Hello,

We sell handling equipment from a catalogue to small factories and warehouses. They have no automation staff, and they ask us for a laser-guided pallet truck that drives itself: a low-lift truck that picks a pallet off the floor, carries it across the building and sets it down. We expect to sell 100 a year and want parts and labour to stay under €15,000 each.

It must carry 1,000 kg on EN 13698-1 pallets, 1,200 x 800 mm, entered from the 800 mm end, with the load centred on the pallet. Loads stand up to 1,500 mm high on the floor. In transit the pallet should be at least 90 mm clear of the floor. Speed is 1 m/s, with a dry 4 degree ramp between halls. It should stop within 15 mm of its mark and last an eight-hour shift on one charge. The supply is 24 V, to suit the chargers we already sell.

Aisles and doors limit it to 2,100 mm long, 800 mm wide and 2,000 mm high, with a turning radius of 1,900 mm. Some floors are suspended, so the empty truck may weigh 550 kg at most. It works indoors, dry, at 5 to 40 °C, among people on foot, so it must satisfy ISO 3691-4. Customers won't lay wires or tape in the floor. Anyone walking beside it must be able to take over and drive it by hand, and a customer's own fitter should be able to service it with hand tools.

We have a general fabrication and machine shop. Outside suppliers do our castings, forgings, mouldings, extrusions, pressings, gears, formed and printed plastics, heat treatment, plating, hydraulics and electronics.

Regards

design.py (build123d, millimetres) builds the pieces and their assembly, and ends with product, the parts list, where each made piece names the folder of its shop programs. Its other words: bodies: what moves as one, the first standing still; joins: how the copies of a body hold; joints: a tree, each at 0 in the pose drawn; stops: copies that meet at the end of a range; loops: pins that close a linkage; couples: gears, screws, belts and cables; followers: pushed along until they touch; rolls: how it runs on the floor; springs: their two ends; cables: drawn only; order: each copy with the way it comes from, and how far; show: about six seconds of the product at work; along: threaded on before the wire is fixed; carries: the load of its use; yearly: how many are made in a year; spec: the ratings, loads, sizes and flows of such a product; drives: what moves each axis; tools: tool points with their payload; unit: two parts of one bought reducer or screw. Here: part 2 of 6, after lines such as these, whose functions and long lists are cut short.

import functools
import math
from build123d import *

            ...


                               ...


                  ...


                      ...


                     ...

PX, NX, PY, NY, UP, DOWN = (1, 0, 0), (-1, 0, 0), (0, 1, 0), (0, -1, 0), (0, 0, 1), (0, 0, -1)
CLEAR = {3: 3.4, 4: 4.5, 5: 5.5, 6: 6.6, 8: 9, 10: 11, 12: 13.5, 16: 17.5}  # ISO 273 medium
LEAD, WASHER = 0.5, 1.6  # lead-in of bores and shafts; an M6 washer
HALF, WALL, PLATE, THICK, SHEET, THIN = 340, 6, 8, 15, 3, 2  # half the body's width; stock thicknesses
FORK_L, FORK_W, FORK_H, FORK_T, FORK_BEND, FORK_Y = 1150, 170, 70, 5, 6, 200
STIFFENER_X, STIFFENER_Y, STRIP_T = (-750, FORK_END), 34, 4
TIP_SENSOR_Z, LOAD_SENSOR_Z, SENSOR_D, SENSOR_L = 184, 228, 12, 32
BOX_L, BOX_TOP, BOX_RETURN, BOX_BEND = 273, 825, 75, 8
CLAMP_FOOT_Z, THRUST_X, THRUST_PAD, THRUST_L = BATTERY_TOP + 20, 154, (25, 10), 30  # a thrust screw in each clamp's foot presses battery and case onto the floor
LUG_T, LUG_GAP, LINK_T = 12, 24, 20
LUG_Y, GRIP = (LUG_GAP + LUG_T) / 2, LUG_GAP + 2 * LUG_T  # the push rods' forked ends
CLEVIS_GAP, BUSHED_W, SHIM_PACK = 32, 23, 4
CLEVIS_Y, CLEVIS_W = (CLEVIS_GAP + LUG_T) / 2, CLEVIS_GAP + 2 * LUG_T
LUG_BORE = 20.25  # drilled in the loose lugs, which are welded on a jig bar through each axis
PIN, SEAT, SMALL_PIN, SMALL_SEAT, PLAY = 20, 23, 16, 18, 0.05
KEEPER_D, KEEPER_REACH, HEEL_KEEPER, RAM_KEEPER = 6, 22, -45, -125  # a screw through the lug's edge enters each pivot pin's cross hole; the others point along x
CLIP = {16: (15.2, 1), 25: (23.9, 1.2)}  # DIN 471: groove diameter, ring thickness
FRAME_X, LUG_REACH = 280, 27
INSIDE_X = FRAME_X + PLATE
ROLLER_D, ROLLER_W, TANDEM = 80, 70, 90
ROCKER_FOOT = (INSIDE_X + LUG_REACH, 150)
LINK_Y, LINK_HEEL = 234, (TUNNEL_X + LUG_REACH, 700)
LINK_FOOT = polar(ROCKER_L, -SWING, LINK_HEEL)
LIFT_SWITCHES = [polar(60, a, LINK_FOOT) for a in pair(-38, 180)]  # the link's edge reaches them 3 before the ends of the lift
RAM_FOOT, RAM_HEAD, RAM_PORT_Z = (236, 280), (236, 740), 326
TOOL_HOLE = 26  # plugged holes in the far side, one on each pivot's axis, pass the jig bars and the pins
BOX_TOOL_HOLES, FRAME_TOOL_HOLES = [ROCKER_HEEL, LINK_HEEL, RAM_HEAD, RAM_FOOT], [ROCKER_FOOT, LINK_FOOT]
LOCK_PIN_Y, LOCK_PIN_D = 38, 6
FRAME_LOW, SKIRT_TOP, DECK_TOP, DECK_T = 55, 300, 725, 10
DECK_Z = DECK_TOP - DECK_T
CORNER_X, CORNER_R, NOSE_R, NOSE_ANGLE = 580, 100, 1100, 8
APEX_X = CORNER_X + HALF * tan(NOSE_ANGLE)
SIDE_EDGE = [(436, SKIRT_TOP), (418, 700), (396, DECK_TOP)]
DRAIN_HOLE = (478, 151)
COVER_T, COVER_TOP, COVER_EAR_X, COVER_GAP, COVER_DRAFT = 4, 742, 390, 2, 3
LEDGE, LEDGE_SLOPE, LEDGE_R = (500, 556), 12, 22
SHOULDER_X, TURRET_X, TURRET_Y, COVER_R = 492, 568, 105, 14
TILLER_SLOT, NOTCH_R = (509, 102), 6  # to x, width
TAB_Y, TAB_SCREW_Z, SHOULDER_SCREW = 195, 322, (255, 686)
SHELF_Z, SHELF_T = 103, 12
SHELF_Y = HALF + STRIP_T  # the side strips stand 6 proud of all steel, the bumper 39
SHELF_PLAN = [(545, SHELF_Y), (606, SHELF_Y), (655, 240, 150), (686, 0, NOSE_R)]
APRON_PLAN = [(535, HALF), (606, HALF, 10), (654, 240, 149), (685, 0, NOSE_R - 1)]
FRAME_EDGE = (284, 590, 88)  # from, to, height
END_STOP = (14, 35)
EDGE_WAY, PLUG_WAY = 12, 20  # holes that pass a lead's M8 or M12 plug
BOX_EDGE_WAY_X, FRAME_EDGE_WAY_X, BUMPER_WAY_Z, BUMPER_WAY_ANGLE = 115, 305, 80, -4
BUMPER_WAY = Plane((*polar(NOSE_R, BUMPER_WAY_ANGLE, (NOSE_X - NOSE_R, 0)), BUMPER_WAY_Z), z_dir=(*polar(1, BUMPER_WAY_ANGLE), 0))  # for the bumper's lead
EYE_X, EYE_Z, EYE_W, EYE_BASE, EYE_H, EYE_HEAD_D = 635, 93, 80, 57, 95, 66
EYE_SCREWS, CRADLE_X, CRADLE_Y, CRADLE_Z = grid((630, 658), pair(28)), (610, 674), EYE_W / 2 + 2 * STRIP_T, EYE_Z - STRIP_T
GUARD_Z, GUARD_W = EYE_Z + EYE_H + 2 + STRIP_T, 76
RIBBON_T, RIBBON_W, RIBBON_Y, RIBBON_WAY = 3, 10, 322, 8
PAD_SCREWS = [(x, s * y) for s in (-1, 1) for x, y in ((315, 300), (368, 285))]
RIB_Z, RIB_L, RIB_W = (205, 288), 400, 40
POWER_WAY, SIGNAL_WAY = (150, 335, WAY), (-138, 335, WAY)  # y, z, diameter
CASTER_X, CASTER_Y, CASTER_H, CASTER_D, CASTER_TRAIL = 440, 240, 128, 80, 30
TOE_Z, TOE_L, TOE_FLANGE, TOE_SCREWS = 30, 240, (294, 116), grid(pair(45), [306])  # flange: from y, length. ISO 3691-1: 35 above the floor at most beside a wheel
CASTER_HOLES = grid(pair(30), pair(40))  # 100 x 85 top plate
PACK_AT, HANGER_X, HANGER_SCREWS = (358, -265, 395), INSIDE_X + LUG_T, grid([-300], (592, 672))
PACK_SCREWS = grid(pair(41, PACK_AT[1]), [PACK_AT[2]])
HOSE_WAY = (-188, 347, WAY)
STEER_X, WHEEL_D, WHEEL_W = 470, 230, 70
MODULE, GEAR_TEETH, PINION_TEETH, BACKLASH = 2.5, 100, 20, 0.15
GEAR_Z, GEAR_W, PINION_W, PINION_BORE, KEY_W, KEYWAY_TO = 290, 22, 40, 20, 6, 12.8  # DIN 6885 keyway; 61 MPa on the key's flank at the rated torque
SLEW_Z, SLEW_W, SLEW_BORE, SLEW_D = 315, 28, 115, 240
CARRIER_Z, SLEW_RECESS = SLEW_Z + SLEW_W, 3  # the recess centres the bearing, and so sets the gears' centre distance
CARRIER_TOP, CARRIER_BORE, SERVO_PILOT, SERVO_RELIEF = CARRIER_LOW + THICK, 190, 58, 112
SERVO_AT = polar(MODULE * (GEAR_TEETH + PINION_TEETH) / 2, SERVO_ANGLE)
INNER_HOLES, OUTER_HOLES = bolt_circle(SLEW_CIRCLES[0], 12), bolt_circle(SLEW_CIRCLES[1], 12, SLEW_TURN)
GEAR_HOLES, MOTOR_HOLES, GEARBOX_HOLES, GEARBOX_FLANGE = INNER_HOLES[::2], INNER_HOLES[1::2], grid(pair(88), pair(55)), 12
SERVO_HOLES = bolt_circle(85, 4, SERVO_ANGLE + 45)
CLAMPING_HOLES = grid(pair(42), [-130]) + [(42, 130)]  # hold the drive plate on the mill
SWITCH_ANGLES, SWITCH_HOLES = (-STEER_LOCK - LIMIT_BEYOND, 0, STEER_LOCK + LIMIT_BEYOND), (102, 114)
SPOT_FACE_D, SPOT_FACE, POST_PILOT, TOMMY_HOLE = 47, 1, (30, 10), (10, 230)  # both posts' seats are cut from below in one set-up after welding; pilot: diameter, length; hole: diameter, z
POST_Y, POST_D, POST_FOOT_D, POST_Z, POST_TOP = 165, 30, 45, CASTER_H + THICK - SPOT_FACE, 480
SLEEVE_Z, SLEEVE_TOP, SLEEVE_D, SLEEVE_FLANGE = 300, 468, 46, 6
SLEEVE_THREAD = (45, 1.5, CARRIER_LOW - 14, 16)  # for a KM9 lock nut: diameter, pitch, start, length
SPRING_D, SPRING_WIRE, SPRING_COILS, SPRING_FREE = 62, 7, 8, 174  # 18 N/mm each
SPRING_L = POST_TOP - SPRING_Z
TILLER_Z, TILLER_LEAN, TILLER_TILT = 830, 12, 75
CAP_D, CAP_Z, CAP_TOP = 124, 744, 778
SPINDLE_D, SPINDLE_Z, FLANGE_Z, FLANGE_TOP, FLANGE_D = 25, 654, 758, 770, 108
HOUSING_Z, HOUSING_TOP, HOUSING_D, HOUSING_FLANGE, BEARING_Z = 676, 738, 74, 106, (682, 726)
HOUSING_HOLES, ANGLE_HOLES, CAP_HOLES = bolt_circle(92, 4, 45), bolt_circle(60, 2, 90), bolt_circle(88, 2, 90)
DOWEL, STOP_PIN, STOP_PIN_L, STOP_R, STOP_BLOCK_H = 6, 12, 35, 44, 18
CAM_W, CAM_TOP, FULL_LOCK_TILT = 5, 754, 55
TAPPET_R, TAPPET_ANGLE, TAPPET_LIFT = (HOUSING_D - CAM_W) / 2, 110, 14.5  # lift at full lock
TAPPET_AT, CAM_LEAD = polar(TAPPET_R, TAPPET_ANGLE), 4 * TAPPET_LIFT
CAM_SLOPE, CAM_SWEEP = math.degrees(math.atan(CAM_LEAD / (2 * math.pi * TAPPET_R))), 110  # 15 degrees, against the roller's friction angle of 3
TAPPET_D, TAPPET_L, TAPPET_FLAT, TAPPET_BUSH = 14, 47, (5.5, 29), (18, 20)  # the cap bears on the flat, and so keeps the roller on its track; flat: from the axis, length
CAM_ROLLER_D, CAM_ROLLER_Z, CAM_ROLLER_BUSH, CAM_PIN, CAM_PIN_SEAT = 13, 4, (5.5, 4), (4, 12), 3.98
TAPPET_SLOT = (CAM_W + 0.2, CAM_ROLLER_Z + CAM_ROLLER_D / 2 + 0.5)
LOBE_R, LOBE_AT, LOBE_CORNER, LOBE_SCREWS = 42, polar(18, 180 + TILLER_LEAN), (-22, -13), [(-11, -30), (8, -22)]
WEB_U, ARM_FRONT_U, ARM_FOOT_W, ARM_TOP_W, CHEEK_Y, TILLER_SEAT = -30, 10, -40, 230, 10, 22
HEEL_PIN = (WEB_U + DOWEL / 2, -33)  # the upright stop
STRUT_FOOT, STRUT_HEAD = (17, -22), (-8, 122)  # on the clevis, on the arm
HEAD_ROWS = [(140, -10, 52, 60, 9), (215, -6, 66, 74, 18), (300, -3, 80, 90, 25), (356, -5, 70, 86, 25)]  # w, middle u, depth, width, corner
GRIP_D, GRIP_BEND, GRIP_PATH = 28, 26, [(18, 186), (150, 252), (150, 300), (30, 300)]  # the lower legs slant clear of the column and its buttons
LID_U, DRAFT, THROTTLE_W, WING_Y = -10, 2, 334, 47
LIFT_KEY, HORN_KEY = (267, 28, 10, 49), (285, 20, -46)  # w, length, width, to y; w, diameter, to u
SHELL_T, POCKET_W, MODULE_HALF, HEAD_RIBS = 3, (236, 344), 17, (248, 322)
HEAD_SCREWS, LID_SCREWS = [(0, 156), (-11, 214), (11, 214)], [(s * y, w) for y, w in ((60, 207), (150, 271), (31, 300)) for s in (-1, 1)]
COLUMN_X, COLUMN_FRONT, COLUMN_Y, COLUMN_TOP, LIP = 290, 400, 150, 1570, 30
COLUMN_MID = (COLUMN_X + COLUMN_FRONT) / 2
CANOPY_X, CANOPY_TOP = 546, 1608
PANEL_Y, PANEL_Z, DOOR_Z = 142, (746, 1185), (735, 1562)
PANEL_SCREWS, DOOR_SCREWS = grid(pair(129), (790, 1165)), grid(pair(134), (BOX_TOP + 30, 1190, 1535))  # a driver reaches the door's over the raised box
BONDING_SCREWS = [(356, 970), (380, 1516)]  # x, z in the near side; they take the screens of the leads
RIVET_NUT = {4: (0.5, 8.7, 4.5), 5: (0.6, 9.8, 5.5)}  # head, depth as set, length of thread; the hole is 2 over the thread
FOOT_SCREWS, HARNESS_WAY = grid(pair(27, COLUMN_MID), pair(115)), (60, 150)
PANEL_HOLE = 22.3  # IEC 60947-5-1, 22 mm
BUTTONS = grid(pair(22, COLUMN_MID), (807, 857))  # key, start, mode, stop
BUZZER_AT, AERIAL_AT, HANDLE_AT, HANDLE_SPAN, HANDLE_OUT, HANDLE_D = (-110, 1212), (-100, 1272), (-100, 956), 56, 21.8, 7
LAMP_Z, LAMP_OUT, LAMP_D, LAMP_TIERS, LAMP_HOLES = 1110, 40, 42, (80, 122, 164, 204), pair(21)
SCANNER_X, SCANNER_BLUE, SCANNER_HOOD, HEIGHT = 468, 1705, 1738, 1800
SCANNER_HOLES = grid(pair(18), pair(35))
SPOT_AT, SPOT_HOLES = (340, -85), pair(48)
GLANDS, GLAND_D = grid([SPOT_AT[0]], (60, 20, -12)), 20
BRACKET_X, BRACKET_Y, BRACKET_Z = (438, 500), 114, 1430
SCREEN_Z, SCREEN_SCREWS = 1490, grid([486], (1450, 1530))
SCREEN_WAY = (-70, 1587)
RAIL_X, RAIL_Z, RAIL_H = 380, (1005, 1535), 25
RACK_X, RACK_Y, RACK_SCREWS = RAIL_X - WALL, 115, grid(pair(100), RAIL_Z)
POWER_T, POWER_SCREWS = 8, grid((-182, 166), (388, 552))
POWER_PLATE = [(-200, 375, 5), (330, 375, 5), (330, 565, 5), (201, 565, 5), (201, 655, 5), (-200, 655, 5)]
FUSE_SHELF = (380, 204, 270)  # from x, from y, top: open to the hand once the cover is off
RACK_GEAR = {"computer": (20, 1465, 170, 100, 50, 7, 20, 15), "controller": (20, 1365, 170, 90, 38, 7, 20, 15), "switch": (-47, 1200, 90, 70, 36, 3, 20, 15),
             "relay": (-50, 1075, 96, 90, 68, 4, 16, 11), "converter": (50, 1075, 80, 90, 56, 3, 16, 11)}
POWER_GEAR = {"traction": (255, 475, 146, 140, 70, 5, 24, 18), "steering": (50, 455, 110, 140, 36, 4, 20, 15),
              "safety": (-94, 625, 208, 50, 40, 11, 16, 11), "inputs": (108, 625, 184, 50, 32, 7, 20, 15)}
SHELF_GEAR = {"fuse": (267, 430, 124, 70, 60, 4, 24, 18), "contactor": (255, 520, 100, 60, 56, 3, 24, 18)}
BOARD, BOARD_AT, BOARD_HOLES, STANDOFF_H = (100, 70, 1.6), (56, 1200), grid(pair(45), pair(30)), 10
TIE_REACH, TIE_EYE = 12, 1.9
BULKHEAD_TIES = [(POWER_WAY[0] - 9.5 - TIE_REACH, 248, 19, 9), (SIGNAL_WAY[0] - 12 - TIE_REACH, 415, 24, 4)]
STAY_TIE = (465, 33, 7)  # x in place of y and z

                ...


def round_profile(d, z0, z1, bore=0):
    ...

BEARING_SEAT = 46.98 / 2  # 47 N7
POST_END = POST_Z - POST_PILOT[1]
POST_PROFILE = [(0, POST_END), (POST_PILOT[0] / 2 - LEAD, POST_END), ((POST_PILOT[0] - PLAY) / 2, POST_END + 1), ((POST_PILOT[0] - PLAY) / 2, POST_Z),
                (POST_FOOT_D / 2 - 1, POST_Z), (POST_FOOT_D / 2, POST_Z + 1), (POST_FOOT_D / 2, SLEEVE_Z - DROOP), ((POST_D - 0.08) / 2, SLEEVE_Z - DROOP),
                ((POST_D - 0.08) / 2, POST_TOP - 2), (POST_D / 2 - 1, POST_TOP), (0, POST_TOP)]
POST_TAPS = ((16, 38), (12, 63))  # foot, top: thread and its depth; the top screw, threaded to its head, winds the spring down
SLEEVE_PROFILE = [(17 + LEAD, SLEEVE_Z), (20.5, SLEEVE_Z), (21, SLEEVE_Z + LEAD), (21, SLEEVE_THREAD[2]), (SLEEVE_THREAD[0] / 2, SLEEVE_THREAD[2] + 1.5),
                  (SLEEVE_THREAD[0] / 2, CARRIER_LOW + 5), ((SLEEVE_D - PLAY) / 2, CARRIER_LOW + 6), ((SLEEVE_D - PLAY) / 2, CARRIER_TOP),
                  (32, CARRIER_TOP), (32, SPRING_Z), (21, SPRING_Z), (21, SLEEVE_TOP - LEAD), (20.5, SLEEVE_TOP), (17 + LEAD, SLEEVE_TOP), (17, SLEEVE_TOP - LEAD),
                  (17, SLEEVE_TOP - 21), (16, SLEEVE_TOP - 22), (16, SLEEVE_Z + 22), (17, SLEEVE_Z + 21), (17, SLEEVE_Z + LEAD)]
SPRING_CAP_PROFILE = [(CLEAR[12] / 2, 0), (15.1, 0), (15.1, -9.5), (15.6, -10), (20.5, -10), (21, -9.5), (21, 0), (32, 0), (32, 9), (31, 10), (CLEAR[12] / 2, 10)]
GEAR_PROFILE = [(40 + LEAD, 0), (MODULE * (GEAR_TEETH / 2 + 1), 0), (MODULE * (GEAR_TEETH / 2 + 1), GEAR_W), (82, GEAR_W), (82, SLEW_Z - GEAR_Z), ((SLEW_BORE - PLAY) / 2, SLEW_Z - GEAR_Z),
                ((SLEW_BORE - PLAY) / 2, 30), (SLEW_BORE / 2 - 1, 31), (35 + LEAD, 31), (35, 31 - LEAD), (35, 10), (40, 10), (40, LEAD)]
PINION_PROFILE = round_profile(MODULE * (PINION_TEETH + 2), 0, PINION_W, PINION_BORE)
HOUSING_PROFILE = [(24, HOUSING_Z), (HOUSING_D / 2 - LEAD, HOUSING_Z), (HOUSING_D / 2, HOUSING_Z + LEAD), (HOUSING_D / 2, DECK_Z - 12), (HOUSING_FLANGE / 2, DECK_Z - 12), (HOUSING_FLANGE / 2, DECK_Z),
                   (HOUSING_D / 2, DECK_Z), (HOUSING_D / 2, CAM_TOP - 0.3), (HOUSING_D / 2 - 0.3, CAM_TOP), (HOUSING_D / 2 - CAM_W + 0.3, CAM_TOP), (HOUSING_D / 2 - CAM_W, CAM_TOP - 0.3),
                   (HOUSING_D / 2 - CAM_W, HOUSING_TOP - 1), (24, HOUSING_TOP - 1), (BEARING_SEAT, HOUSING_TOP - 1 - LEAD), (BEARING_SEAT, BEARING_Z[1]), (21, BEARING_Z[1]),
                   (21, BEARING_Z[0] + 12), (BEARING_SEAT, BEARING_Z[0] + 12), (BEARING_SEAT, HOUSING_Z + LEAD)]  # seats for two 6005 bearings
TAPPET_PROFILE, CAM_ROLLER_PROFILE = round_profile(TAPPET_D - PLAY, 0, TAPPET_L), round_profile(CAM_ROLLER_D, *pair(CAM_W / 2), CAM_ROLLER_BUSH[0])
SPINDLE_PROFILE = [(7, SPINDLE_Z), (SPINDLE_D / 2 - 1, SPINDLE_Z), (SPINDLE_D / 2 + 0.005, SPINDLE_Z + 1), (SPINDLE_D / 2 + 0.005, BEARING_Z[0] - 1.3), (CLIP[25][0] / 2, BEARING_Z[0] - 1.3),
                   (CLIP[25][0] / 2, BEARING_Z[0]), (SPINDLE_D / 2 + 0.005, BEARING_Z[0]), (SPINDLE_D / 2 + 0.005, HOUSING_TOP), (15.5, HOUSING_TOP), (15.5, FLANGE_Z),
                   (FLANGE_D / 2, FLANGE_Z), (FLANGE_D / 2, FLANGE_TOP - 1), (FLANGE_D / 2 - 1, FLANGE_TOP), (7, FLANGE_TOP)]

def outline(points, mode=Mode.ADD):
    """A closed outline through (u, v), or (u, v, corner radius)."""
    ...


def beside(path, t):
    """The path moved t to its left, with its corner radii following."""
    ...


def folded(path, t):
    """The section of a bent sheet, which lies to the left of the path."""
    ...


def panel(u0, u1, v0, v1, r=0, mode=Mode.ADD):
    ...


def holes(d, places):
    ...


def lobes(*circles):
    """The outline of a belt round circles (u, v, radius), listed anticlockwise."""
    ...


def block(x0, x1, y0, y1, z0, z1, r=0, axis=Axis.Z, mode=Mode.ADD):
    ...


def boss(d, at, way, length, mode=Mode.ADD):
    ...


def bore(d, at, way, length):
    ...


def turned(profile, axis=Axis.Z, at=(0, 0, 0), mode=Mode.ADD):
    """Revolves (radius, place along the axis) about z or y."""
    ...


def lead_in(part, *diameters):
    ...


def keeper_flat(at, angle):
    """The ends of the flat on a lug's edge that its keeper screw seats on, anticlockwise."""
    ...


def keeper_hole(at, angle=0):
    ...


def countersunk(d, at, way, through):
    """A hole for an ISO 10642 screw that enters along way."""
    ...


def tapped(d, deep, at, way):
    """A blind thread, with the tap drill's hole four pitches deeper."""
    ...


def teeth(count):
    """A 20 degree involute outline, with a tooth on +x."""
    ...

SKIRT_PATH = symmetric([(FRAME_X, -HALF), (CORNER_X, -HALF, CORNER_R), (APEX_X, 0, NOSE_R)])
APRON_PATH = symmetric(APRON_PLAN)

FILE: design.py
def make_skirt():
    with BuildPart() as part:
        with BuildSketch(Plane.XY.offset(FRAME_LOW)):
            folded(SKIRT_PATH, WALL)
        extrude(amount=DECK_TOP - FRAME_LOW)
        with BuildSketch(Plane.XZ):
            outline([*SIDE_EDGE, (APEX_X, DECK_TOP), (APEX_X, SKIRT_TOP)])
            with Locations(DRAIN_HOLE, (FRAME_EDGE_WAY_X, FRAME_EDGE[2])):
                Circle(EDGE_WAY / 2)
        extrude(amount=HALF, both=True, mode=Mode.SUBTRACT)
        with BuildSketch(Plane.YZ.offset(CORNER_X)):  # window for the scanner and its cradle
            panel(*pair(CRADLE_Y + 0.3), CRADLE_Z, EYE_Z + EYE_BASE + 2, WALL)
            panel(*pair(EYE_HEAD_D / 2 + 2), EYE_Z, GUARD_Z - STRIP_T, 4)
        extrude(amount=APEX_X - CORNER_X, mode=Mode.SUBTRACT)
        bore(EDGE_WAY, BUMPER_WAY.offset(WALL).origin, -BUMPER_WAY.z_dir, 3 * WALL)
        for x, z in FRAME_TOOL_HOLES:
            bore(TOOL_HOLE, (x, HALF, z), NY, WALL)
    return part.part


def make_bulkhead():
    with BuildPart() as part:
        with BuildSketch(Plane.YZ):
            panel(*pair(HALF - WALL), FRAME_LOW, DECK_Z)
            for side in (-1, 1):
                panel(*pair(CLEVIS_GAP / 2, side * FORK_Y), ROCKER_FOOT[1] - 54, ROCKER_FOOT[1] + 46, 4, Mode.SUBTRACT)
                panel(*pair(CLEVIS_GAP / 2, side * LINK_Y), LINK_FOOT[1] - 68, DECK_TOP, 4, Mode.SUBTRACT)
            for y, z, d in (HOSE_WAY, POWER_WAY, SIGNAL_WAY):
                holes(d, [(y, z)])
            holes(RIBBON_WAY, grid(pair(RIBBON_Y), [FRAME_EDGE[2]]))
            holes(5, [tie[:2] for tie in BULKHEAD_TIES])
            holes(6, POWER_SCREWS)
            holes(8, HANGER_SCREWS)
        extrude(amount=PLATE)
    return part.part


def make_pump_hanger():  # its two screws stand above the pump, where a key reaches them
    with BuildPart() as part:
        with BuildSketch(Plane.YZ):
            outline([(-328, 372, 6), (-204, 372, 6), (-204, 420, 20), (-272, 520, 20), (-272, 688, 6), (-328, 688, 6)])
            holes(CLEAR[8], HANGER_SCREWS)
        extrude(amount=LUG_T)
        for y, z in PACK_SCREWS:
            countersunk(10, (0, y, z), PX, LUG_T)
    return part.part


def make_bulkhead_rib():
    with BuildPart() as part:
        with BuildSketch():
            outline(symmetric([(0, RIB_L / 2), (15, RIB_L / 2), (RIB_W, RIB_L / 4)]))
        extrude(amount=LUG_T)
    return part.part


def make_ram_foot_lug():
    wall = FRAME_X - RAM_FOOT[0]
    with BuildPart() as part:
        with BuildSketch(Plane.XZ):
            outline([(wall, 21), (-21, 21, 20), (-21, -8), *keeper_flat((0, 0), RAM_KEEPER), (wall - 10, -76), (wall, -76)])
            holes(LUG_BORE, [(0, 0)])
        extrude(amount=LUG_T / 2, both=True)
        lead_in(part, LUG_BORE)
        keeper_hole((0, 0), RAM_KEEPER)
    return part.part


def make_link_lug():
    x, z = LINK_FOOT
    with BuildPart() as part:
        with BuildSketch(Plane.XZ):
            outline([(INSIDE_X, z - 55), (x - 45, z - 50, 20), (x + KEEPER_REACH, z - 18, 20), (x + KEEPER_REACH, z + 14, 20), (x - 5, DECK_Z - THICK), (INSIDE_X, DECK_Z - THICK)])
            holes(LUG_BORE, [LINK_FOOT])
            holes(SENSOR_D, LIFT_SWITCHES)
        extrude(amount=LUG_T / 2, both=True)
        lead_in(part, LUG_BORE)
        keeper_hole(LINK_FOOT)
    return part.part


def make_deck_pad():
    with BuildPart() as part:
        with BuildSketch():
            panel(INSIDE_X, SIDE_EDGE[2][0], LINK_Y - CLEVIS_W / 2, HALF - WALL)
            holes(10, PAD_SCREWS[2:])
        extrude(amount=THICK / 2, both=True)
    return part.part


def make_side_deck(spot_faced=True):  # carries a caster and a suspension post
    with BuildPart() as part:
        with BuildSketch():
            outline(beside(SKIRT_PATH, WALL))
            outline([(350, HALF), (380, 185, 20), (440, 138, 20), (APEX_X, 138), (APEX_X, HALF)], Mode.INTERSECT)
            holes(8, [(CASTER_X + x, CASTER_Y + y) for x, y in CASTER_HOLES])
            holes(6, [(CASTER_X + x, y) for x, y in TOE_SCREWS])
            holes(POST_PILOT[0], [(STEER_X, POST_Y)])
        extrude(amount=THICK / 2, both=True)
        for side in (-1, 1) * spot_faced:
            bore(SPOT_FACE_D, (STEER_X, POST_Y, side * THICK / 2), (0, 0, -side), SPOT_FACE)
    return part.part


def make_toe_guard():  # hangs from the side deck, between caster and skirt
    (inner, long), outer = TOE_FLANGE, HALF - WALL - 1
    with BuildPart() as part:
        with BuildSketch(Plane.YZ):
            folded([(outer, TOE_Z), (outer, CASTER_H, 2 * STRIP_T), (inner, CASTER_H)], STRIP_T)
        extrude(amount=TOE_L / 2, both=True)
        with BuildSketch(Plane.XZ):
            outline([(x, z, *r) for z, x, *r in symmetric([(TOE_Z, TOE_L / 2, 10), (FRAME_LOW - 1, TOE_L / 2, 3), (FRAME_LOW - 1, long / 2), (CASTER_H, long / 2)])])
        extrude(amount=HALF, both=True, mode=Mode.INTERSECT)
        for x, y in TOE_SCREWS:
            bore(CLEAR[6], (x, y, CASTER_H), DOWN, STRIP_T)
    return part.part


def make_fuse_shelf():
    with BuildPart() as part:
        with BuildSketch():
            outline(beside(SKIRT_PATH, WALL))
            panel(FUSE_SHELF[0], APEX_X, FUSE_SHELF[1], HALF + 10, 8, Mode.INTERSECT)
            holes(4, [p[::-1] for gear in SHELF_GEAR.values() for p in ears(gear)])
        extrude(amount=PLATE)
    return part.part


def make_bumper_shelf():  # one on each side of the scanner's cradle
    with BuildPart() as part:
        with BuildSketch():
            outline(symmetric(SHELF_PLAN))
            outline(SKIRT_PATH, Mode.SUBTRACT)
            panel(FRAME_X, SHELF_PLAN[-1][0], CRADLE_Y, SHELF_Y, mode=Mode.INTERSECT)
        extrude(amount=SHELF_T / 2, both=True)
    return part.part


def make_scanner_cradle():
    top, r = EYE_Z + EYE_BASE - 4, 2 * STRIP_T
    with BuildPart() as part:
        with BuildSketch(Plane.YZ.offset(CRADLE_X[0])):
            folded([(-CRADLE_Y, top), (-CRADLE_Y, CRADLE_Z, r), (CRADLE_Y, CRADLE_Z, r), (CRADLE_Y, top)], STRIP_T)
        extrude(amount=CRADLE_X[1] - CRADLE_X[0])
        fillet(part.edges().filter_by(Axis.Y).group_by(Axis.Z)[-1].group_by(Axis.X)[-1], 10)
        for x, y in EYE_SCREWS:
            bore(CLEAR[5], (x, y, CRADLE_Z), UP, STRIP_T)
    return part.part


def make_bumper_apron():
    with BuildPart() as part:
        with BuildSketch():
            folded(APRON_PATH[::-1], STRIP_T)
        extrude(amount=SHELF_Z - FRAME_LOW)
        block(EYE_X, APRON_PLAN[-1][0], *pair(CRADLE_Y + 0.3), CRADLE_Z - FRAME_LOW, SHELF_Z, WALL, Axis.X, Mode.SUBTRACT)
        bore(EDGE_WAY, BUMPER_WAY.origin - (0, 0, FRAME_LOW), BUMPER_WAY.z_dir, 80)
    return part.part


def make_edge_stop():
    with BuildPart() as part:
        Box(END_STOP[0], STRIP_T, END_STOP[1])
    return part.part


def make_scanner_guard():
    brow = (EYE_X + 31, GUARD_Z)
    with BuildPart() as part:
        with BuildSketch(Plane.XZ):
            folded([polar(19, -55, brow), (*brow, 2 * STRIP_T), (CORNER_X, GUARD_Z)], STRIP_T)
        extrude(amount=GUARD_W / 2, both=True)
        fillet(part.faces().sort_by(Axis.Z)[0].edges().group_by(SortBy.LENGTH)[0], 5)
        with BuildSketch():
            outline(SKIRT_PATH)
        extrude(amount=SKIRT_TOP, mode=Mode.SUBTRACT)
    return part.part


def make_cover_tab():  # stands on the skirt's edge, behind the cover
    edge = SKIRT_TOP - TAB_SCREW_Z
    with BuildPart() as part:
        with BuildSketch(Plane.XZ):
            outline([(-COVER_T, 12, 2), (-20, 12, 2), (-20, edge - 30, 2), (-WALL, edge - 30), (-WALL, edge), (-COVER_T, edge)])
        extrude(amount=LUG_T / 2, both=True)
        bore(6, (0, 0, 0), NX, 20)
    return part.part


def make_cover_stay():  # reaches from the deck pad to the cover's shoulder
    x = SHOULDER_X - COVER_T
    with BuildPart() as part:
        with BuildSketch(Plane.XZ):
            folded([(x, SHOULDER_SCREW[1] - 12), (x, DECK_Z, BOX_BEND + WALL), (SIDE_EDGE[2][0], DECK_Z)], WALL)
        extrude(amount=15, both=True)
        bore(6, (x, 0, SHOULDER_SCREW[1]), NX, WALL)
        bore(5, (STAY_TIE[0], 0, DECK_Z), DOWN, WALL)
    return part.part


def make_deck():
    front = SIDE_EDGE[2][0]
    with BuildPart() as part:
        with BuildSketch():
            outline(symmetric([(FRAME_X, HALF - WALL - 0.5), (front, HALF - WALL - 0.5), (front, 200, 20), (STEER_X, 100), (STEER_X + 62, 50, 30)]))
            panel(*pair(HARNESS_WAY[0] / 2, COLUMN_MID), *pair(HARNESS_WAY[1] / 2), 15, Mode.SUBTRACT)
            holes(HOUSING_D + 0.4, [(STEER_X, 0)])
            holes(CLEAR[10], FOOT_SCREWS)
        extrude(amount=DECK_T)
        for x, y in PAD_SCREWS:
            countersunk(10, (x, y, DECK_T), DOWN, DECK_T)
        for x, y in HOUSING_HOLES:
            countersunk(6, (STEER_X + x, y, DECK_T), DOWN, DECK_T)
    return part.part


def make_swivel_stop():
    with BuildPart() as part:
        Box(STOP_PIN, STOP_PIN, STOP_BLOCK_H)
    return part.part


def cover_tier(plan, crest, slope, r, inset):
    """One tier of the cover: its plan, under a top that falls toward the nose and has a round edge."""
    with BuildPart() as part:
        with BuildSketch(Plane.XY.offset(SKIRT_TOP - 40)):
            outline(beside(symmetric(plan), -inset))
        extrude(amount=600)
        split(bisect_by=Plane((crest[0], 0, crest[1]), z_dir=(tan(slope), 0, 1)).offset(-inset), keep=Keep.BOTTOM)
        fillet([e for e in part.faces().sort_by(Axis.Z)[-1].edges() if e.center().X > plan[0][0] + 10], r - inset)
    return part.part


def cover_body(inset=0):
    """The cover as a solid, inset from its outside, and longer than it is trimmed."""
    back = COVER_EAR_X - 20
    side = lambda x: HALF - (x - SIDE_EDGE[1][0]) * tan(COVER_DRAFT)
    corner = APEX_X - side(CORNER_X) * tan(NOSE_ANGLE)
    with BuildPart() as part:
        add(cover_tier([(back, side(back)), (corner, side(corner), CORNER_R - 6), (APEX_X, 0, NOSE_R)], LEDGE, LEDGE_SLOPE, LEDGE_R, inset))
        add(cover_tier([(back, side(back) - 2), (SHOULDER_X, side(SHOULDER_X) - 2, 40), (SHOULDER_X, 190, 30), (TURRET_X, TURRET_Y, 45), (TURRET_X + 16, 0, 350)],
                       (COLUMN_FRONT, COVER_TOP), COVER_DRAFT, COVER_R, inset))
        fillet(part.edges().sort_by_distance((TURRET_X, 0, LEDGE[1] - 18))[0], COVER_T + inset)  # where the tiers meet
    return part.part


COVER_RIM = [(x - SIDE_EDGE[1][0] + COVER_GAP, z + COVER_GAP) for x, z in SIDE_EDGE]
RIM_PLACES = [Location((SIDE_EDGE[1][0], side * HALF, 0), (0, 0, side * COVER_DRAFT)) for side in (-1, 1)]  # each side is trimmed square to the other, on which it lies
COVER_NOTCHES = [(COLUMN_FRONT + 3, 2 * COLUMN_Y + 6), TILLER_SLOT]
COVER_TABS = [Location((APEX_X - TAB_Y * tan(NOSE_ANGLE), side * TAB_Y, TAB_SCREW_Z), (0, 0, side * NOSE_ANGLE)) for side in (-1, 1)]
COVER_SCREWS = [at * Rot(0, 90, 0) for at in COVER_TABS + [Pos(SHOULDER_X, y, SHOULDER_SCREW[1]) for y in pair(SHOULDER_SCREW[0])]]


def make_cover():
    foot, knee, ear = COVER_RIM
    with BuildPart() as part:
        add(cover_body())
        add(cover_body(COVER_T), mode=Mode.SUBTRACT)
        block(COVER_EAR_X, APEX_X, *pair(HALF + 10), foot[1], CAP_TOP, mode=Mode.INTERSECT)
        with BuildSketch(*[Plane(at * Plane.XZ.location) for at in RIM_PLACES]):
            outline([foot, (*knee, NOTCH_R), (*ear, NOTCH_R), (-50, ear[1]), (-50, foot[1])])
        extrude(amount=15, both=True, mode=Mode.SUBTRACT)
        for to, wide in COVER_NOTCHES:
            block(COLUMN_X, to, *pair(wide / 2), DECK_TOP, CAP_TOP, NOTCH_R, mode=Mode.SUBTRACT)
        with Locations(*COVER_SCREWS):
            Cylinder(3.5, 4 * COVER_T, mode=Mode.SUBTRACT)
    return part.part


def make_power_plate():
    with BuildPart() as part:
        with BuildSketch(Plane.YZ):
            outline(POWER_PLATE)
            holes(CLEAR[6], POWER_SCREWS)
            holes(4, [p for gear in POWER_GEAR.values() for p in ears(gear)])
        extrude(amount=POWER_T)
    return part.part


# ---------------------------------------------------------------- steering and suspension
def make_drive_plate(recessed=True):
    with BuildPart() as part:
        with BuildSketch():
            lobes((0, 0, SLEW_D / 2 + 8), (0, POST_Y, 36), (*SERVO_AT, 52), (0, 0, SLEW_D / 2 + 8), (0, -POST_Y, 36))
            holes(CARRIER_BORE, [(0, 0)])
            holes(SERVO_PILOT, [SERVO_AT])
            holes(SLEEVE_D, grid([0], pair(POST_Y)))
            holes(8, OUTER_HOLES)
            holes(CLEAR[6], CLAMPING_HOLES)
            holes(6, [(SERVO_AT[0] + x, SERVO_AT[1] + y) for x, y in SERVO_HOLES])
            holes(4, [polar(r, a) for a in SWITCH_ANGLES for r in SWITCH_HOLES])
        extrude(amount=THICK)
        chamfer([e for e in part.edges().group_by(Axis.Z)[-1].filter_by(GeomType.CIRCLE) if round(2 * e.radius) in (SLEEVE_D, SERVO_PILOT)], LEAD)
        if recessed:
            turned([(0, 0), (SLEW_D / 2 + LEAD, 0), (SLEW_D / 2, LEAD), (SLEW_D / 2, SLEW_RECESS), (0, SLEW_RECESS)], mode=Mode.SUBTRACT)
            bore(SERVO_RELIEF, (*SERVO_AT, 0), UP, SLEW_RECESS)
    return part.part


def make_steering_gear():
    with BuildPart() as part:
        with BuildSketch():
            teeth(GEAR_TEETH)
            holes(10, GEARBOX_HOLES)
        extrude(amount=2 * GEAR_W)
        turned(GEAR_PROFILE, mode=Mode.INTERSECT)
        for x, y in GEAR_HOLES:
            countersunk(8, (x, y, 0), UP, SLEW_Z - GEAR_Z)
    return part.part


def make_steering_pinion():
    with BuildPart() as part:
        with BuildSketch():
            teeth(PINION_TEETH)
            panel(0, KEYWAY_TO, *pair(KEY_W / 2), mode=Mode.SUBTRACT)
        extrude(amount=PINION_W)
        turned(PINION_PROFILE, mode=Mode.INTERSECT)
    return part.part


def make_guide_post():
    with BuildPart() as part:
        turned(POST_PROFILE)
        bore(TOMMY_HOLE[0], (POST_FOOT_D, 0, TOMMY_HOLE[1]), NX, 2 * POST_FOOT_D)  # a bar holds the post while its screws are tightened
        tapped(*POST_TAPS[0], (0, 0, POST_END), UP)
        tapped(*POST_TAPS[1], (0, 0, POST_TOP), DOWN)
    return part.part


def make_guide_sleeve():
    with BuildPart() as part:
        turned(SLEEVE_PROFILE)
    return part.part


def make_spring_cap():
    with BuildPart() as part:
        turned(SPRING_CAP_PROFILE)
    return part.part


def make_suspension_spring():
    with BuildPart() as part:
        boss(SPRING_D, (0, 0, 0), UP, SPRING_L)
        Hole(SPRING_D / 2 - SPRING_WIRE)
    return part.part


# ---------------------------------------------------------------- tiller
def make_tiller_housing():
    with BuildPart() as part:
        turned(HOUSING_PROFILE)
        for x, y in HOUSING_HOLES:
            bore(6, (x, y, DECK_Z), DOWN, 12)
        for x, y in ANGLE_HOLES:
            tapped(3, 8, (x, y, HOUSING_Z), UP)
        for left in (False, True):  # the two flanks of the centring cam's V
            with BuildPart(mode=Mode.PRIVATE) as flank:
                with BuildLine() as track:
                    Helix(CAM_LEAD, CAM_LEAD * CAM_SWEEP / 360, TAPPET_R, (0, 0, HOUSING_TOP), lefthand=left)
                with BuildSketch(Plane.XZ):
                    panel(*pair(CAM_W, TAPPET_R), HOUSING_TOP, FLANGE_Z)
                sweep(path=track.line, is_frenet=True)
            add(flank.part.rotate(Axis.Z, TAPPET_ANGLE), mode=Mode.SUBTRACT)
    return part.part


def make_tiller_spindle():  # hollow for the tiller's cable
    with BuildPart() as part:
        turned(SPINDLE_PROFILE)
        for d, x, y in [(STOP_PIN, -STOP_R, 0), (TAPPET_BUSH[0], *TAPPET_AT), *[(4, *p) for p in CAP_HOLES]]:
            bore(d, (x, y, FLANGE_Z), UP, FLANGE_TOP - FLANGE_Z)
    return part.part


def make_tappet():  # its roller's pin lies along x
    with BuildPart() as part:
        turned(TAPPET_PROFILE)
        block(*pair(TAPPET_SLOT[0] / 2), *pair(TAPPET_D), 0, TAPPET_SLOT[1], mode=Mode.SUBTRACT)
        block(-TAPPET_D, -TAPPET_FLAT[0], *pair(TAPPET_D), TAPPET_L - TAPPET_FLAT[1], TAPPET_L, mode=Mode.SUBTRACT)
        bore(CAM_PIN_SEAT, (-TAPPET_D, 0, CAM_ROLLER_Z), PX, 2 * TAPPET_D)
    return part.part


def make_tappet_roller():
    with BuildPart() as part:
        turned(CAM_ROLLER_PROFILE)
    return part.part


def make_tiller_cap():
    r = CAP_D / 2
    with BuildPart() as part:
        turned([(r - 3, CAP_Z), (r, CAP_Z), (r, CAP_TOP, 9), (0, CAP_TOP), (0, CAP_TOP - 3), (r - 3, CAP_TOP - 3, 6)])
        for x, y in CAP_HOLES:
            boss(14, (x, y, FLANGE_TOP), UP, CAP_TOP - FLANGE_TOP)
            bore(CLEAR[4], (x, y, FLANGE_TOP), UP, 4)
            bore(9, (x, y, FLANGE_TOP + 4), UP, 30)
        with BuildSketch(Plane((*TAPPET_AT, FLANGE_TOP), (*polar(1, TAPPET_ANGLE), 0), UP)):  # D-hole for the tappet
            Circle(TAPPET_D / 2 + 0.5)
            panel(-TAPPET_D, -TAPPET_FLAT[0] - 0.25, *pair(TAPPET_D), mode=Mode.SUBTRACT)
        extrude(amount=CAP_TOP - FLANGE_TOP, mode=Mode.SUBTRACT)
        block(-36, 33, -19, 19, FLANGE_TOP, CAP_TOP, 3, mode=Mode.SUBTRACT)
    return part.part


def make_tiller_cheek():
    """The arm's heel pin meets its back edge when upright, and the arm's web its top edge when pulled down."""
    reach, foot = -WEB_U - WALL, FLANGE_TOP - TILLER_Z
    web = lambda lean, w: polar(w, 90 - lean, polar(reach, 180 - lean))
    down = TILLER_LEAN + TILLER_TILT
    with BuildPart() as part:
        with BuildSketch(Plane.XZ):
            outline([(-33, foot), (30, foot), (*web(down, 29), 4), (*web(TILLER_LEAN, reach * tan(TILLER_TILT / 2)), reach + 6), web(TILLER_LEAN, ARM_FOOT_W)])
            holes(TILLER_SEAT, [(0, 0)])
            holes(DOWEL, [STRUT_FOOT])
        extrude(amount=LUG_T / 2, both=True)
        lead_in(part, TILLER_SEAT)
    return part.part


def make_tiller_side():
    with BuildPart() as part:
        with BuildSketch(Plane.XZ):
            outline([(WEB_U - 5, ARM_FOOT_W, 5), (14, ARM_FOOT_W, 10), (40, 2, 20), (ARM_FRONT_U, 132), (ARM_FRONT_U, ARM_TOP_W), (WEB_U, ARM_TOP_W), (WEB_U, 10)])
            holes(SMALL_PIN, [(0, 0)])
            holes(DOWEL, [STRUT_HEAD, HEEL_PIN])
            holes(5, LOBE_SCREWS)
        extrude(amount=STRIP_T / 2, both=True)
    return part.part


def make_tiller_lobe(stock=0):  # a hardened eccentric on the arm's far side, which presses the tappet down as the arm rises
    u, w = LOBE_CORNER
    with BuildPart() as part:
        with BuildSketch(Plane.XZ):
            with Locations(LOBE_AT):
                Circle(LOBE_R + stock)
            panel(u, LOBE_R, -2 * LOBE_R, w, 3, Mode.INTERSECT)
            holes(CLEAR[5], LOBE_SCREWS)
        extrude(amount=-LUG_T)
    return part.part


def make_tiller_web():
    with BuildPart() as part:
        with BuildSketch(Plane.YZ.offset(WEB_U)):
            panel(*pair(GRIP / 2 - STRIP_T), HEEL_PIN[1] + 8, ARM_TOP_W)
            holes(6, HEAD_SCREWS)
        extrude(amount=WALL)
    return part.part


PARTING = Plane.YZ.offset(LID_U)

def tiller_half(side, inset=0):
    """Half of the head with its loop grips, as a solid: behind (-1) or in front of (1) the parting."""
    with BuildPart() as part:
        for w, u, deep, wide, corner in HEAD_ROWS:
            high, y = side * (u - LID_U) + deep / 2 - inset, wide / 2 - inset
            with BuildSketch(Plane.XY.offset(w)):
                outline(symmetric([(LID_U, y), (LID_U + side * high, y - high * tan(DRAFT), corner - inset)]))
        loft()
        for w, end in ((HEAD_ROWS[0][0] + inset, -1), (HEAD_ROWS[-1][0] - inset, 1)):
            split(bisect_by=Plane((LID_U, 0, w - 0.2 * end), z_dir=(side * tan(DRAFT), 0, end)), keep=Keep.BOTTOM)
        for hand in (-1, 1):
            with BuildLine() as loop:
                FilletPolyline(*[(LID_U, hand * y, w) for y, w in GRIP_PATH], radius=GRIP_BEND)
            with BuildSketch(Plane(loop.line @ 0, (side, 0, 0), loop.line % 0)):
                Circle(GRIP_D / 2 - inset)
                panel(0, GRIP_D, *pair(GRIP_D), mode=Mode.INTERSECT)
            sweep(path=loop.line)
    return part.part


def tiller_skin(side):
    """The outside of a shell, with the screws' counterbores."""
    at, d, places = (LID_U + 4, 8, LID_SCREWS) if side > 0 else (WEB_U - 4, 13, HEAD_SCREWS)
    with BuildPart() as part:
        add(tiller_half(side))
        for y, w in places:
            add(Solid.make_cone(d / 2, d / 2 + 50 * tan(1), 50, Plane((at, y, w), z_dir=(side, 0, 0))), mode=Mode.SUBTRACT)
    return part.part


def tiller_room(side):
    """A shell's hollow less its ribs and bosses, and the openings"""
    way = (side, 0, 0)
    with BuildPart() as part:
        add(tiller_half(side, SHELL_T))
        with BuildSketch(PARTING):
            for w in HEAD_RIBS:
                panel(-60, 60, *pair(0.6, w))
            with Locations(*LID_SCREWS):
                Circle(6 if side > 0 else 3.5)
        extrude(amount=side * 50, taper=-0.6, mode=Mode.SUBTRACT)
        with BuildSketch(PARTING.offset(side * MODULE_HALF)):  # the ribs cradle the switch module
            panel(-24, 24, *POCKET_W)
        extrude(amount=-side * MODULE_HALF, taper=-1)
        with BuildSketch(PARTING.offset(side * (LID_U - WEB_U + 0.3))):  # mouth for the arm
            panel(*pair(GRIP / 2 + 0.3), *pair(6, HEAD_ROWS[0][0]))
        extrude(amount=-side * (LID_U - WEB_U + 0.3), taper=-1)
        boss(10.5, (LID_U, -WING_Y, THROTTLE_W), PY, 2 * WING_Y)
        boss(16.5, (LID_U, 0, POCKET_W[1]), UP, 20)
        block(*pair(LIFT_KEY[2] / 2 + 0.4, LID_U), *pair(LIFT_KEY[3]), *pair(LIFT_KEY[1] / 2 + 0.4, LIFT_KEY[0]), 3, Axis.Y)
        if side < 0:
            boss(HORN_KEY[1] + 0.8, (LID_U, 0, HORN_KEY[0]), NX, LID_U - HORN_KEY[2])
        for y, w in LID_SCREWS:
            add(Solid.make_cone(*((2.05, 2, 5) if side > 0 else (1.42, 1.18, 26) if abs(y) < WING_Y else (1.42, 1.32, 11)), Plane((LID_U, y, w), z_dir=way)))
        for y, w in HEAD_SCREWS * (side < 0):
            add(Solid.make_cone(8, 10, 10, Plane((WEB_U, y, w), z_dir=NX)), mode=Mode.SUBTRACT)
            boss(CLEAR[6], (WEB_U, y, w), NX, 10)
    return part.part


def make_tiller_head():
    with BuildPart() as part:
        add(tiller_skin(-1))
        add(tiller_room(-1), mode=Mode.SUBTRACT)
    return part.part


def make_tiller_lid():
    with BuildPart() as part:
        add(tiller_skin(1))
        add(tiller_room(1), mode=Mode.SUBTRACT)
    return part.part


# ---------------------------------------------------------------- column
def make_column():
    r = 2 * SHEET
    with BuildPart() as part:
        with BuildSketch(Plane.XY.offset(DECK_TOP)):
            folded(symmetric([(COLUMN_X, LIP - COLUMN_Y), (COLUMN_X, -COLUMN_Y, r), (COLUMN_FRONT, -COLUMN_Y, r)]), SHEET)
        extrude(amount=COLUMN_TOP - DECK_TOP)
        block(COLUMN_FRONT - SHEET, COLUMN_FRONT, *pair(PANEL_Y - 32), PANEL_Z[0] + 35, PANEL_Z[1] - 35, 12, Axis.X, Mode.SUBTRACT)  # service opening
        for y, z in PANEL_SCREWS:
            bore(7, (COLUMN_FRONT, y, z), NX, SHEET)
        for y, z in DOOR_SCREWS:
            bore(7, (COLUMN_X, y, z), PX, SHEET)
        bore(PANEL_HOLE, (COLUMN_FRONT, *BUZZER_AT), NX, SHEET)
        for x, z in BUTTONS:
            bore(PANEL_HOLE, (x, -COLUMN_Y, z), PY, SHEET)
        bore(PANEL_HOLE, (COLUMN_MID, COLUMN_Y, BUTTONS[3][1]), NY, SHEET)  # second stop button
        bore(12, (COLUMN_MID, -COLUMN_Y, LAMP_Z), PY, SHEET)
        for x, z in BONDING_SCREWS:
            bore(CLEAR[4], (x, -COLUMN_Y, z), PY, SHEET)
        for x in LAMP_HOLES:
            bore(6, (COLUMN_MID + x, -COLUMN_Y, LAMP_Z), PY, SHEET)
    return part.part


def make_column_foot():
    with BuildPart() as part:
        with BuildSketch():
            panel(COLUMN_X + SHEET, COLUMN_FRONT - SHEET, *pair(COLUMN_Y - SHEET), 5)
            panel(*pair(HARNESS_WAY[0] / 2, COLUMN_MID), *pair(HARNESS_WAY[1] / 2), 15, Mode.SUBTRACT)
            holes(10, FOOT_SCREWS)
        extrude(amount=LUG_T)
    return part.part


def make_column_rail():
    with BuildPart() as part:
        with BuildSketch(Plane.YZ):
            Rectangle(2 * (COLUMN_Y - SHEET), RAIL_H)
            holes(5, [(y, 0) for y, _ in RACK_SCREWS[::2]])
        extrude(amount=PLATE)
    return part.part


def make_canopy():
    with BuildPart() as part:
        with BuildSketch(Plane.YZ.offset(COLUMN_X)):
            folded([(COLUMN_Y, COLUMN_TOP), (COLUMN_Y, CANOPY_TOP, 2 * SHEET), (-COLUMN_Y, CANOPY_TOP, 2 * SHEET), (-COLUMN_Y, COLUMN_TOP)], SHEET)
        extrude(amount=CANOPY_X - COLUMN_X)
        for x, y in SCANNER_HOLES:
            bore(CLEAR[6], (SCANNER_X + x, y, CANOPY_TOP), DOWN, SHEET)
        for y in SPOT_HOLES:
            bore(7, (SPOT_AT[0], SPOT_AT[1] + y, CANOPY_TOP), DOWN, SHEET)
        for x, y in GLANDS:
            bore(GLAND_D + 0.3, (x, y, CANOPY_TOP), DOWN, SHEET)
    return part.part


CANOPY_INSIDE = [(y, z, *r) for z, y, *r in symmetric([(COLUMN_TOP, COLUMN_Y - SHEET), (CANOPY_TOP - SHEET, COLUMN_Y - SHEET, 3.5)])]


def make_canopy_end():
    with BuildPart() as part:
        with BuildSketch(Plane.YZ):
            outline(CANOPY_INSIDE)
        extrude(amount=SHEET)
    return part.part


def make_canopy_rib():  # shuts the column's top
    with BuildPart() as part:
        with BuildSketch(Plane.YZ):
            outline(CANOPY_INSIDE)
            holes(PLUG_WAY, [SCREEN_WAY])
        extrude(amount=WALL)
    return part.part


def make_screen_bracket():
    top = CANOPY_TOP - SHEET
    with BuildPart() as part:
        with BuildSketch(Plane.YZ.offset(BRACKET_X[0])):
            folded([(BRACKET_Y, BRACKET_Z), (BRACKET_Y, top, 2 * SHEET), (-BRACKET_Y, top, 2 * SHEET), (-BRACKET_Y, BRACKET_Z)], SHEET)
        extrude(amount=BRACKET_X[1] - BRACKET_X[0])
        fillet(part.edges().filter_by(Axis.Y).group_by(Axis.Z)[0], 5)
        for x, y in SCANNER_HOLES:
            bore(CLEAR[6], (SCANNER_X + x, y, top), DOWN, SHEET)
        for x, z in SCREEN_SCREWS:
            bore(CLEAR[5], (x, -BRACKET_Y, z), PY, 2 * BRACKET_Y)
    return part.part


def make_column_door():
    with BuildPart() as part:
        with BuildSketch(Plane.YZ):
            panel(*pair(PANEL_Y), *DOOR_Z, 5)
            holes(CLEAR[5], DOOR_SCREWS)
            holes(CLEAR[4], grid([HANDLE_AT[0]], pair(HANDLE_SPAN / 2, HANDLE_AT[1])))
            holes(8.4, [AERIAL_AT])
            with Locations((0, 900), (0, 1470)), GridLocations(1, 14, 1, 5):  # vents
                SlotOverall(110, 5, mode=Mode.SUBTRACT)
        extrude(amount=THIN)
    return part.part


def make_service_panel():
    with BuildPart() as part:
        with BuildSketch(Plane.YZ):
            panel(*pair(PANEL_Y), *PANEL_Z, 5)
            holes(CLEAR[5], PANEL_SCREWS)
        extrude(amount=THIN)
    return part.part


def make_control_plate():
    with BuildPart() as part:
        with BuildSketch(Plane.YZ):
            panel(*pair(RACK_Y), RAIL_Z[0] - 12, RAIL_Z[1] + 12, 5)
            panel(-COLUMN_Y, BUZZER_AT[0] + 14, *pair(16, BUZZER_AT[1]), 5, Mode.SUBTRACT)
            holes(CLEAR[5], RACK_SCREWS)
            holes(4, [p for gear in RACK_GEAR.values() for p in ears(gear)])
            holes(3, [(BOARD_AT[0] + y, BOARD_AT[1] + z) for y, z in BOARD_HOLES])
        extrude(amount=WALL)
    return part.part


def make_output_board():
    with BuildPart() as part:
        with BuildSketch():
            Rectangle(*BOARD[:2])
            holes(3.2, BOARD_HOLES)
        extrude(amount=BOARD[2])
    return part.part


# ---------------------------------------------------------------- standard parts
def make_screw(kind, d, length):
    """Origin on the face that bears on the work; a countersunk screw's is its top."""
    head, high = {"cap": ({3: 5.5, 4: 7, 5: 8.5, 6: 10, 8: 13, 10: 16, 12: 18, 16: 24}.get(d), d), "button": (1.75 * d if d > 5 else 1.9 * d, 0.55 * d), "sunk": (2.24 * d, 0)}[kind]
    crown = {"cap": [(d / 2, 0), (head / 2, 0), (head / 2, 0.9 * high), (0.45 * head, high)],
             "button": [(d / 2, 0), (head / 2, 0), (head / 2, 0.15 * high), (0.4 * head, 0.65 * high), (0.22 * head + 0.3, high)],
             "sunk": [(d / 2, (d - head) / 2), (head / 2, 0)]}[kind]
    with BuildPart() as part:
        turned([(0, -length), (0.4 * d, -length), (d / 2, 0.1 * d - length), *crown, (0, high)])
        with BuildSketch(Plane.XY.offset(high)):
            RegularPolygon((0.4 if kind == "cap" else 0.3) * d, 6, major_radius=False)
        extrude(amount=-0.4 * d, mode=Mode.SUBTRACT)
    return part.part


def make_ring(inside, outside, length):
    with BuildPart() as part:
        boss(outside, (0, 0, 0), UP, length)
        Hole(inside / 2)
    return part.part


def make_nut(d, flats, high):
    with BuildPart() as part:
        with BuildSketch():
            RegularPolygon(flats / 2, 6, major_radius=False)
            holes(d, [(0, 0)])
        extrude(amount=high)
    return part.part


def make_hex_screw(d, flats, high, length):
    with BuildPart() as part:
        with BuildSketch():
            RegularPolygon(flats / 2, 6, major_radius=False)
        extrude(amount=high)
        boss(d, (0, 0, 0), DOWN, length)
    return part.part


def make_flanged_bush(inside, outside, length, flange, lip):
    with BuildPart() as part:
        turned([(inside / 2, lip), (flange / 2, lip), (flange / 2, 0), (outside / 2, 0), (outside / 2, lip - length), (inside / 2, lip - length)])
    return part.part


def make_rivet_nut(d):
    """As set; the sheet's face is at z = 0."""
    (head, deep, long), r = RIVET_NUT[d], d / 2 + 1
    with BuildPart() as part:
        turned([(r - 0.7, head), (r + 0.45, head), (r + 0.45, 0), (r, 0), (r, -SHEET), (1.35 * r, -SHEET), (1.35 * r, -SHEET - 1.2), (r - 0.05, -SHEET - 1.2), (r - 0.05, -deep),
                (d / 2, -deep), (d / 2, long - deep), (r - 0.7, long - deep)])
    return part.part


def make_lock_nut():
    with BuildPart() as part:
        turned([(SLEEVE_THREAD[0] / 2, 0), (28, 0), (32.5, 2.5), (32.5, 10), (SLEEVE_THREAD[0] / 2, 10)])
        with PolarLocations(32.5, 4):
            Box(5, 6, 20, mode=Mode.SUBTRACT)
    return part.part


def make_gland():
    """Its body passes an M12 plug; the slit insert then closes round the lead."""
    with BuildPart() as part:
        turned([(0, -7), (GLAND_D / 2, -7), (GLAND_D / 2, 17), (10.8, 17), (8.5, 20), (0, 20)])
        with BuildSketch(Plane.XY, Plane.XY.offset(12)):
            RegularPolygon(11, 6, major_radius=False)
        extrude(amount=5)
        Hole(3.25)
    return part.part


def make_cable_tie(wide, deep):
    """Its eye lies on z = 0; the strap is drawn round a flat bundle that runs along y."""
    with BuildPart() as part:
        with BuildSketch(Plane.XZ), Locations((TIE_REACH + wide / 2, 4 + deep / 2)):
            SlotOverall(wide + 2.6, deep + 2.6)
            SlotOverall(wide, deep, mode=Mode.SUBTRACT)
        extrude(amount=2.4, both=True)
        block(-5.3, TIE_REACH, -5.3, 5.3, 0, TIE_EYE, 4)
        block(TIE_REACH - 5.8, TIE_REACH - 0.2, -4, 4, 0, 8)
        Hole(2.65)
    return part.part


def make_set_screw():
    with BuildPart() as part:
        turned(round_profile(3, -8, 0))
        with BuildSketch():
            RegularPolygon(0.75, 6, major_radius=False)
        extrude(amount=-2, mode=Mode.SUBTRACT)
    return part.part


def make_thrust_screw():
    """It stands on its swivel pad, and is turned by the socket in its end."""
    d, high = THRUST_PAD
    with BuildPart() as part:
        turned([(0, 0), (d / 2, 0), (d / 2, high / 2), (6, high), (4, high), (4, high + THRUST_L - 0.8), (3.2, high + THRUST_L), (0, high + THRUST_L)])
        with BuildSketch(Plane.XY.offset(high + THRUST_L)):
            RegularPolygon(2, 6, major_radius=False)
        extrude(amount=-5, mode=Mode.SUBTRACT)
    return part.part


def make_tapping_screw():
    with BuildPart() as part:
        turned([(0, -13), (0.35, -13), (1.75, -10.2), (1.75, 0), (3.3, 0), (3.3, 1.7), (2.25, 2.9), (0, 2.9)])
        for wide, long in ((0.4, 1.7), (1.7, 0.4)):
            block(*pair(wide), *pair(long), 1.4, 2.9, mode=Mode.SUBTRACT)
    return part.part


def make_circlip(d):
    (groove, t), (lug, back, eye) = CLIP[d], {16: (3.7, 2.2, 1.7), 25: (4.4, 3, 2)}[d]
    r, gap = groove / 2, 0.18 * d
    with BuildPart() as part:
        with BuildSketch():
            with Locations((0, 0.2 * back)):
                Circle(r + 0.8 * back)
            panel(*pair(gap / 2 + lug), -d, -0.6 * r)
            Circle(r + lug, mode=Mode.INTERSECT)
            holes(groove, [(0, 0)])
            panel(*pair(gap / 2), -d, 0, mode=Mode.SUBTRACT)
            holes(eye, [(x, -math.sqrt((r + lug - eye) ** 2 - x ** 2)) for x in pair((gap + lug) / 2)])
        extrude(amount=t)
    return part.part


def make_spring_pin():
    with BuildPart() as part:
        turned([(1.8, 0), (2.4, 0), (3, -1.3), (3, -28.7), (2.4, -30), (1.8, -30)])
        block(*pair(0.36), -LOCK_PIN_D, 0, -30, 0, mode=Mode.SUBTRACT)
    return part.part


def make_bearing_ring(inside, outside, wide, shoulder, inner):
    """One ring of a sealed ball bearing; the balls and seals go with the outer."""
    r, seat, edge = (shoulder / 2, inside / 2, 0.6) if inner else (shoulder / 2 + 0.05, outside / 2, -0.6)
    with BuildPart() as part:
        turned([(seat + edge, 0), (r, 0), (r, wide / 2 - 2), (r - 1.5, wide / 2), (r, wide / 2 + 2), (r, wide), (seat + edge, wide), (seat, wide - 0.6), (seat, 0.6)])
    return part.part


def make_dowel(d, length):
    with BuildPart() as part:
        turned(round_profile(d, 0, length))
    return part.part


def make_key():
    with BuildPart() as part:
        block(PINION_BORE / 2 - 3.5, PINION_BORE / 2 + 2.5, *pair(KEY_W / 2), 2, PINION_W - 2, 2.9, Axis.X)
    return part.part


def make_standoff():
    with BuildPart() as part:
        with BuildSketch():
            RegularPolygon(2.75, 6, major_radius=False)
        extrude(amount=STANDOFF_H)
        boss(3, (0, 0, 0), DOWN, 6)
        bore(3, (0, 0, STANDOFF_H), DOWN, 6)
    return part.part


def make_grommet(hole, wall, inside):
    r = hole / 2
    with BuildPart() as part:
        turned([(inside / 2, 2), (r + 3, 2), (r + 3, 0), (r, 0), (r, -wall), (r + 2, -wall), (r, -wall - 2), (inside / 2, -wall - 2)])
    return part.part


# ---------------------------------------------------------------- bought running gear and hydraulics
def make_roller_core():  # seats for two 6204 bearings
    w = ROLLER_W / 2
    with BuildPart() as part:
        turned(symmetric([(20, w - 14), (BEARING_SEAT, w - 14), (BEARING_SEAT, w), (30, w)]))
    return part.part


def make_roller_tread():
    with BuildPart() as part:
        turned(symmetric([(30, ROLLER_W / 2), (ROLLER_D / 2, ROLLER_W / 2, 3)]))
    return part.part


def make_caster_plate():
    with BuildPart() as part:
        with BuildSketch():
            RectangleRounded(85, 100, 8)
            holes(CLEAR[8], CASTER_HOLES)
        extrude(amount=-5)
        turned([(0, -5), (30, -5), (30, -10), (8, -10), (8, -22.2), (13, -22.2), (11, -25), (0, -25)])  # race and king pin
    return part.part
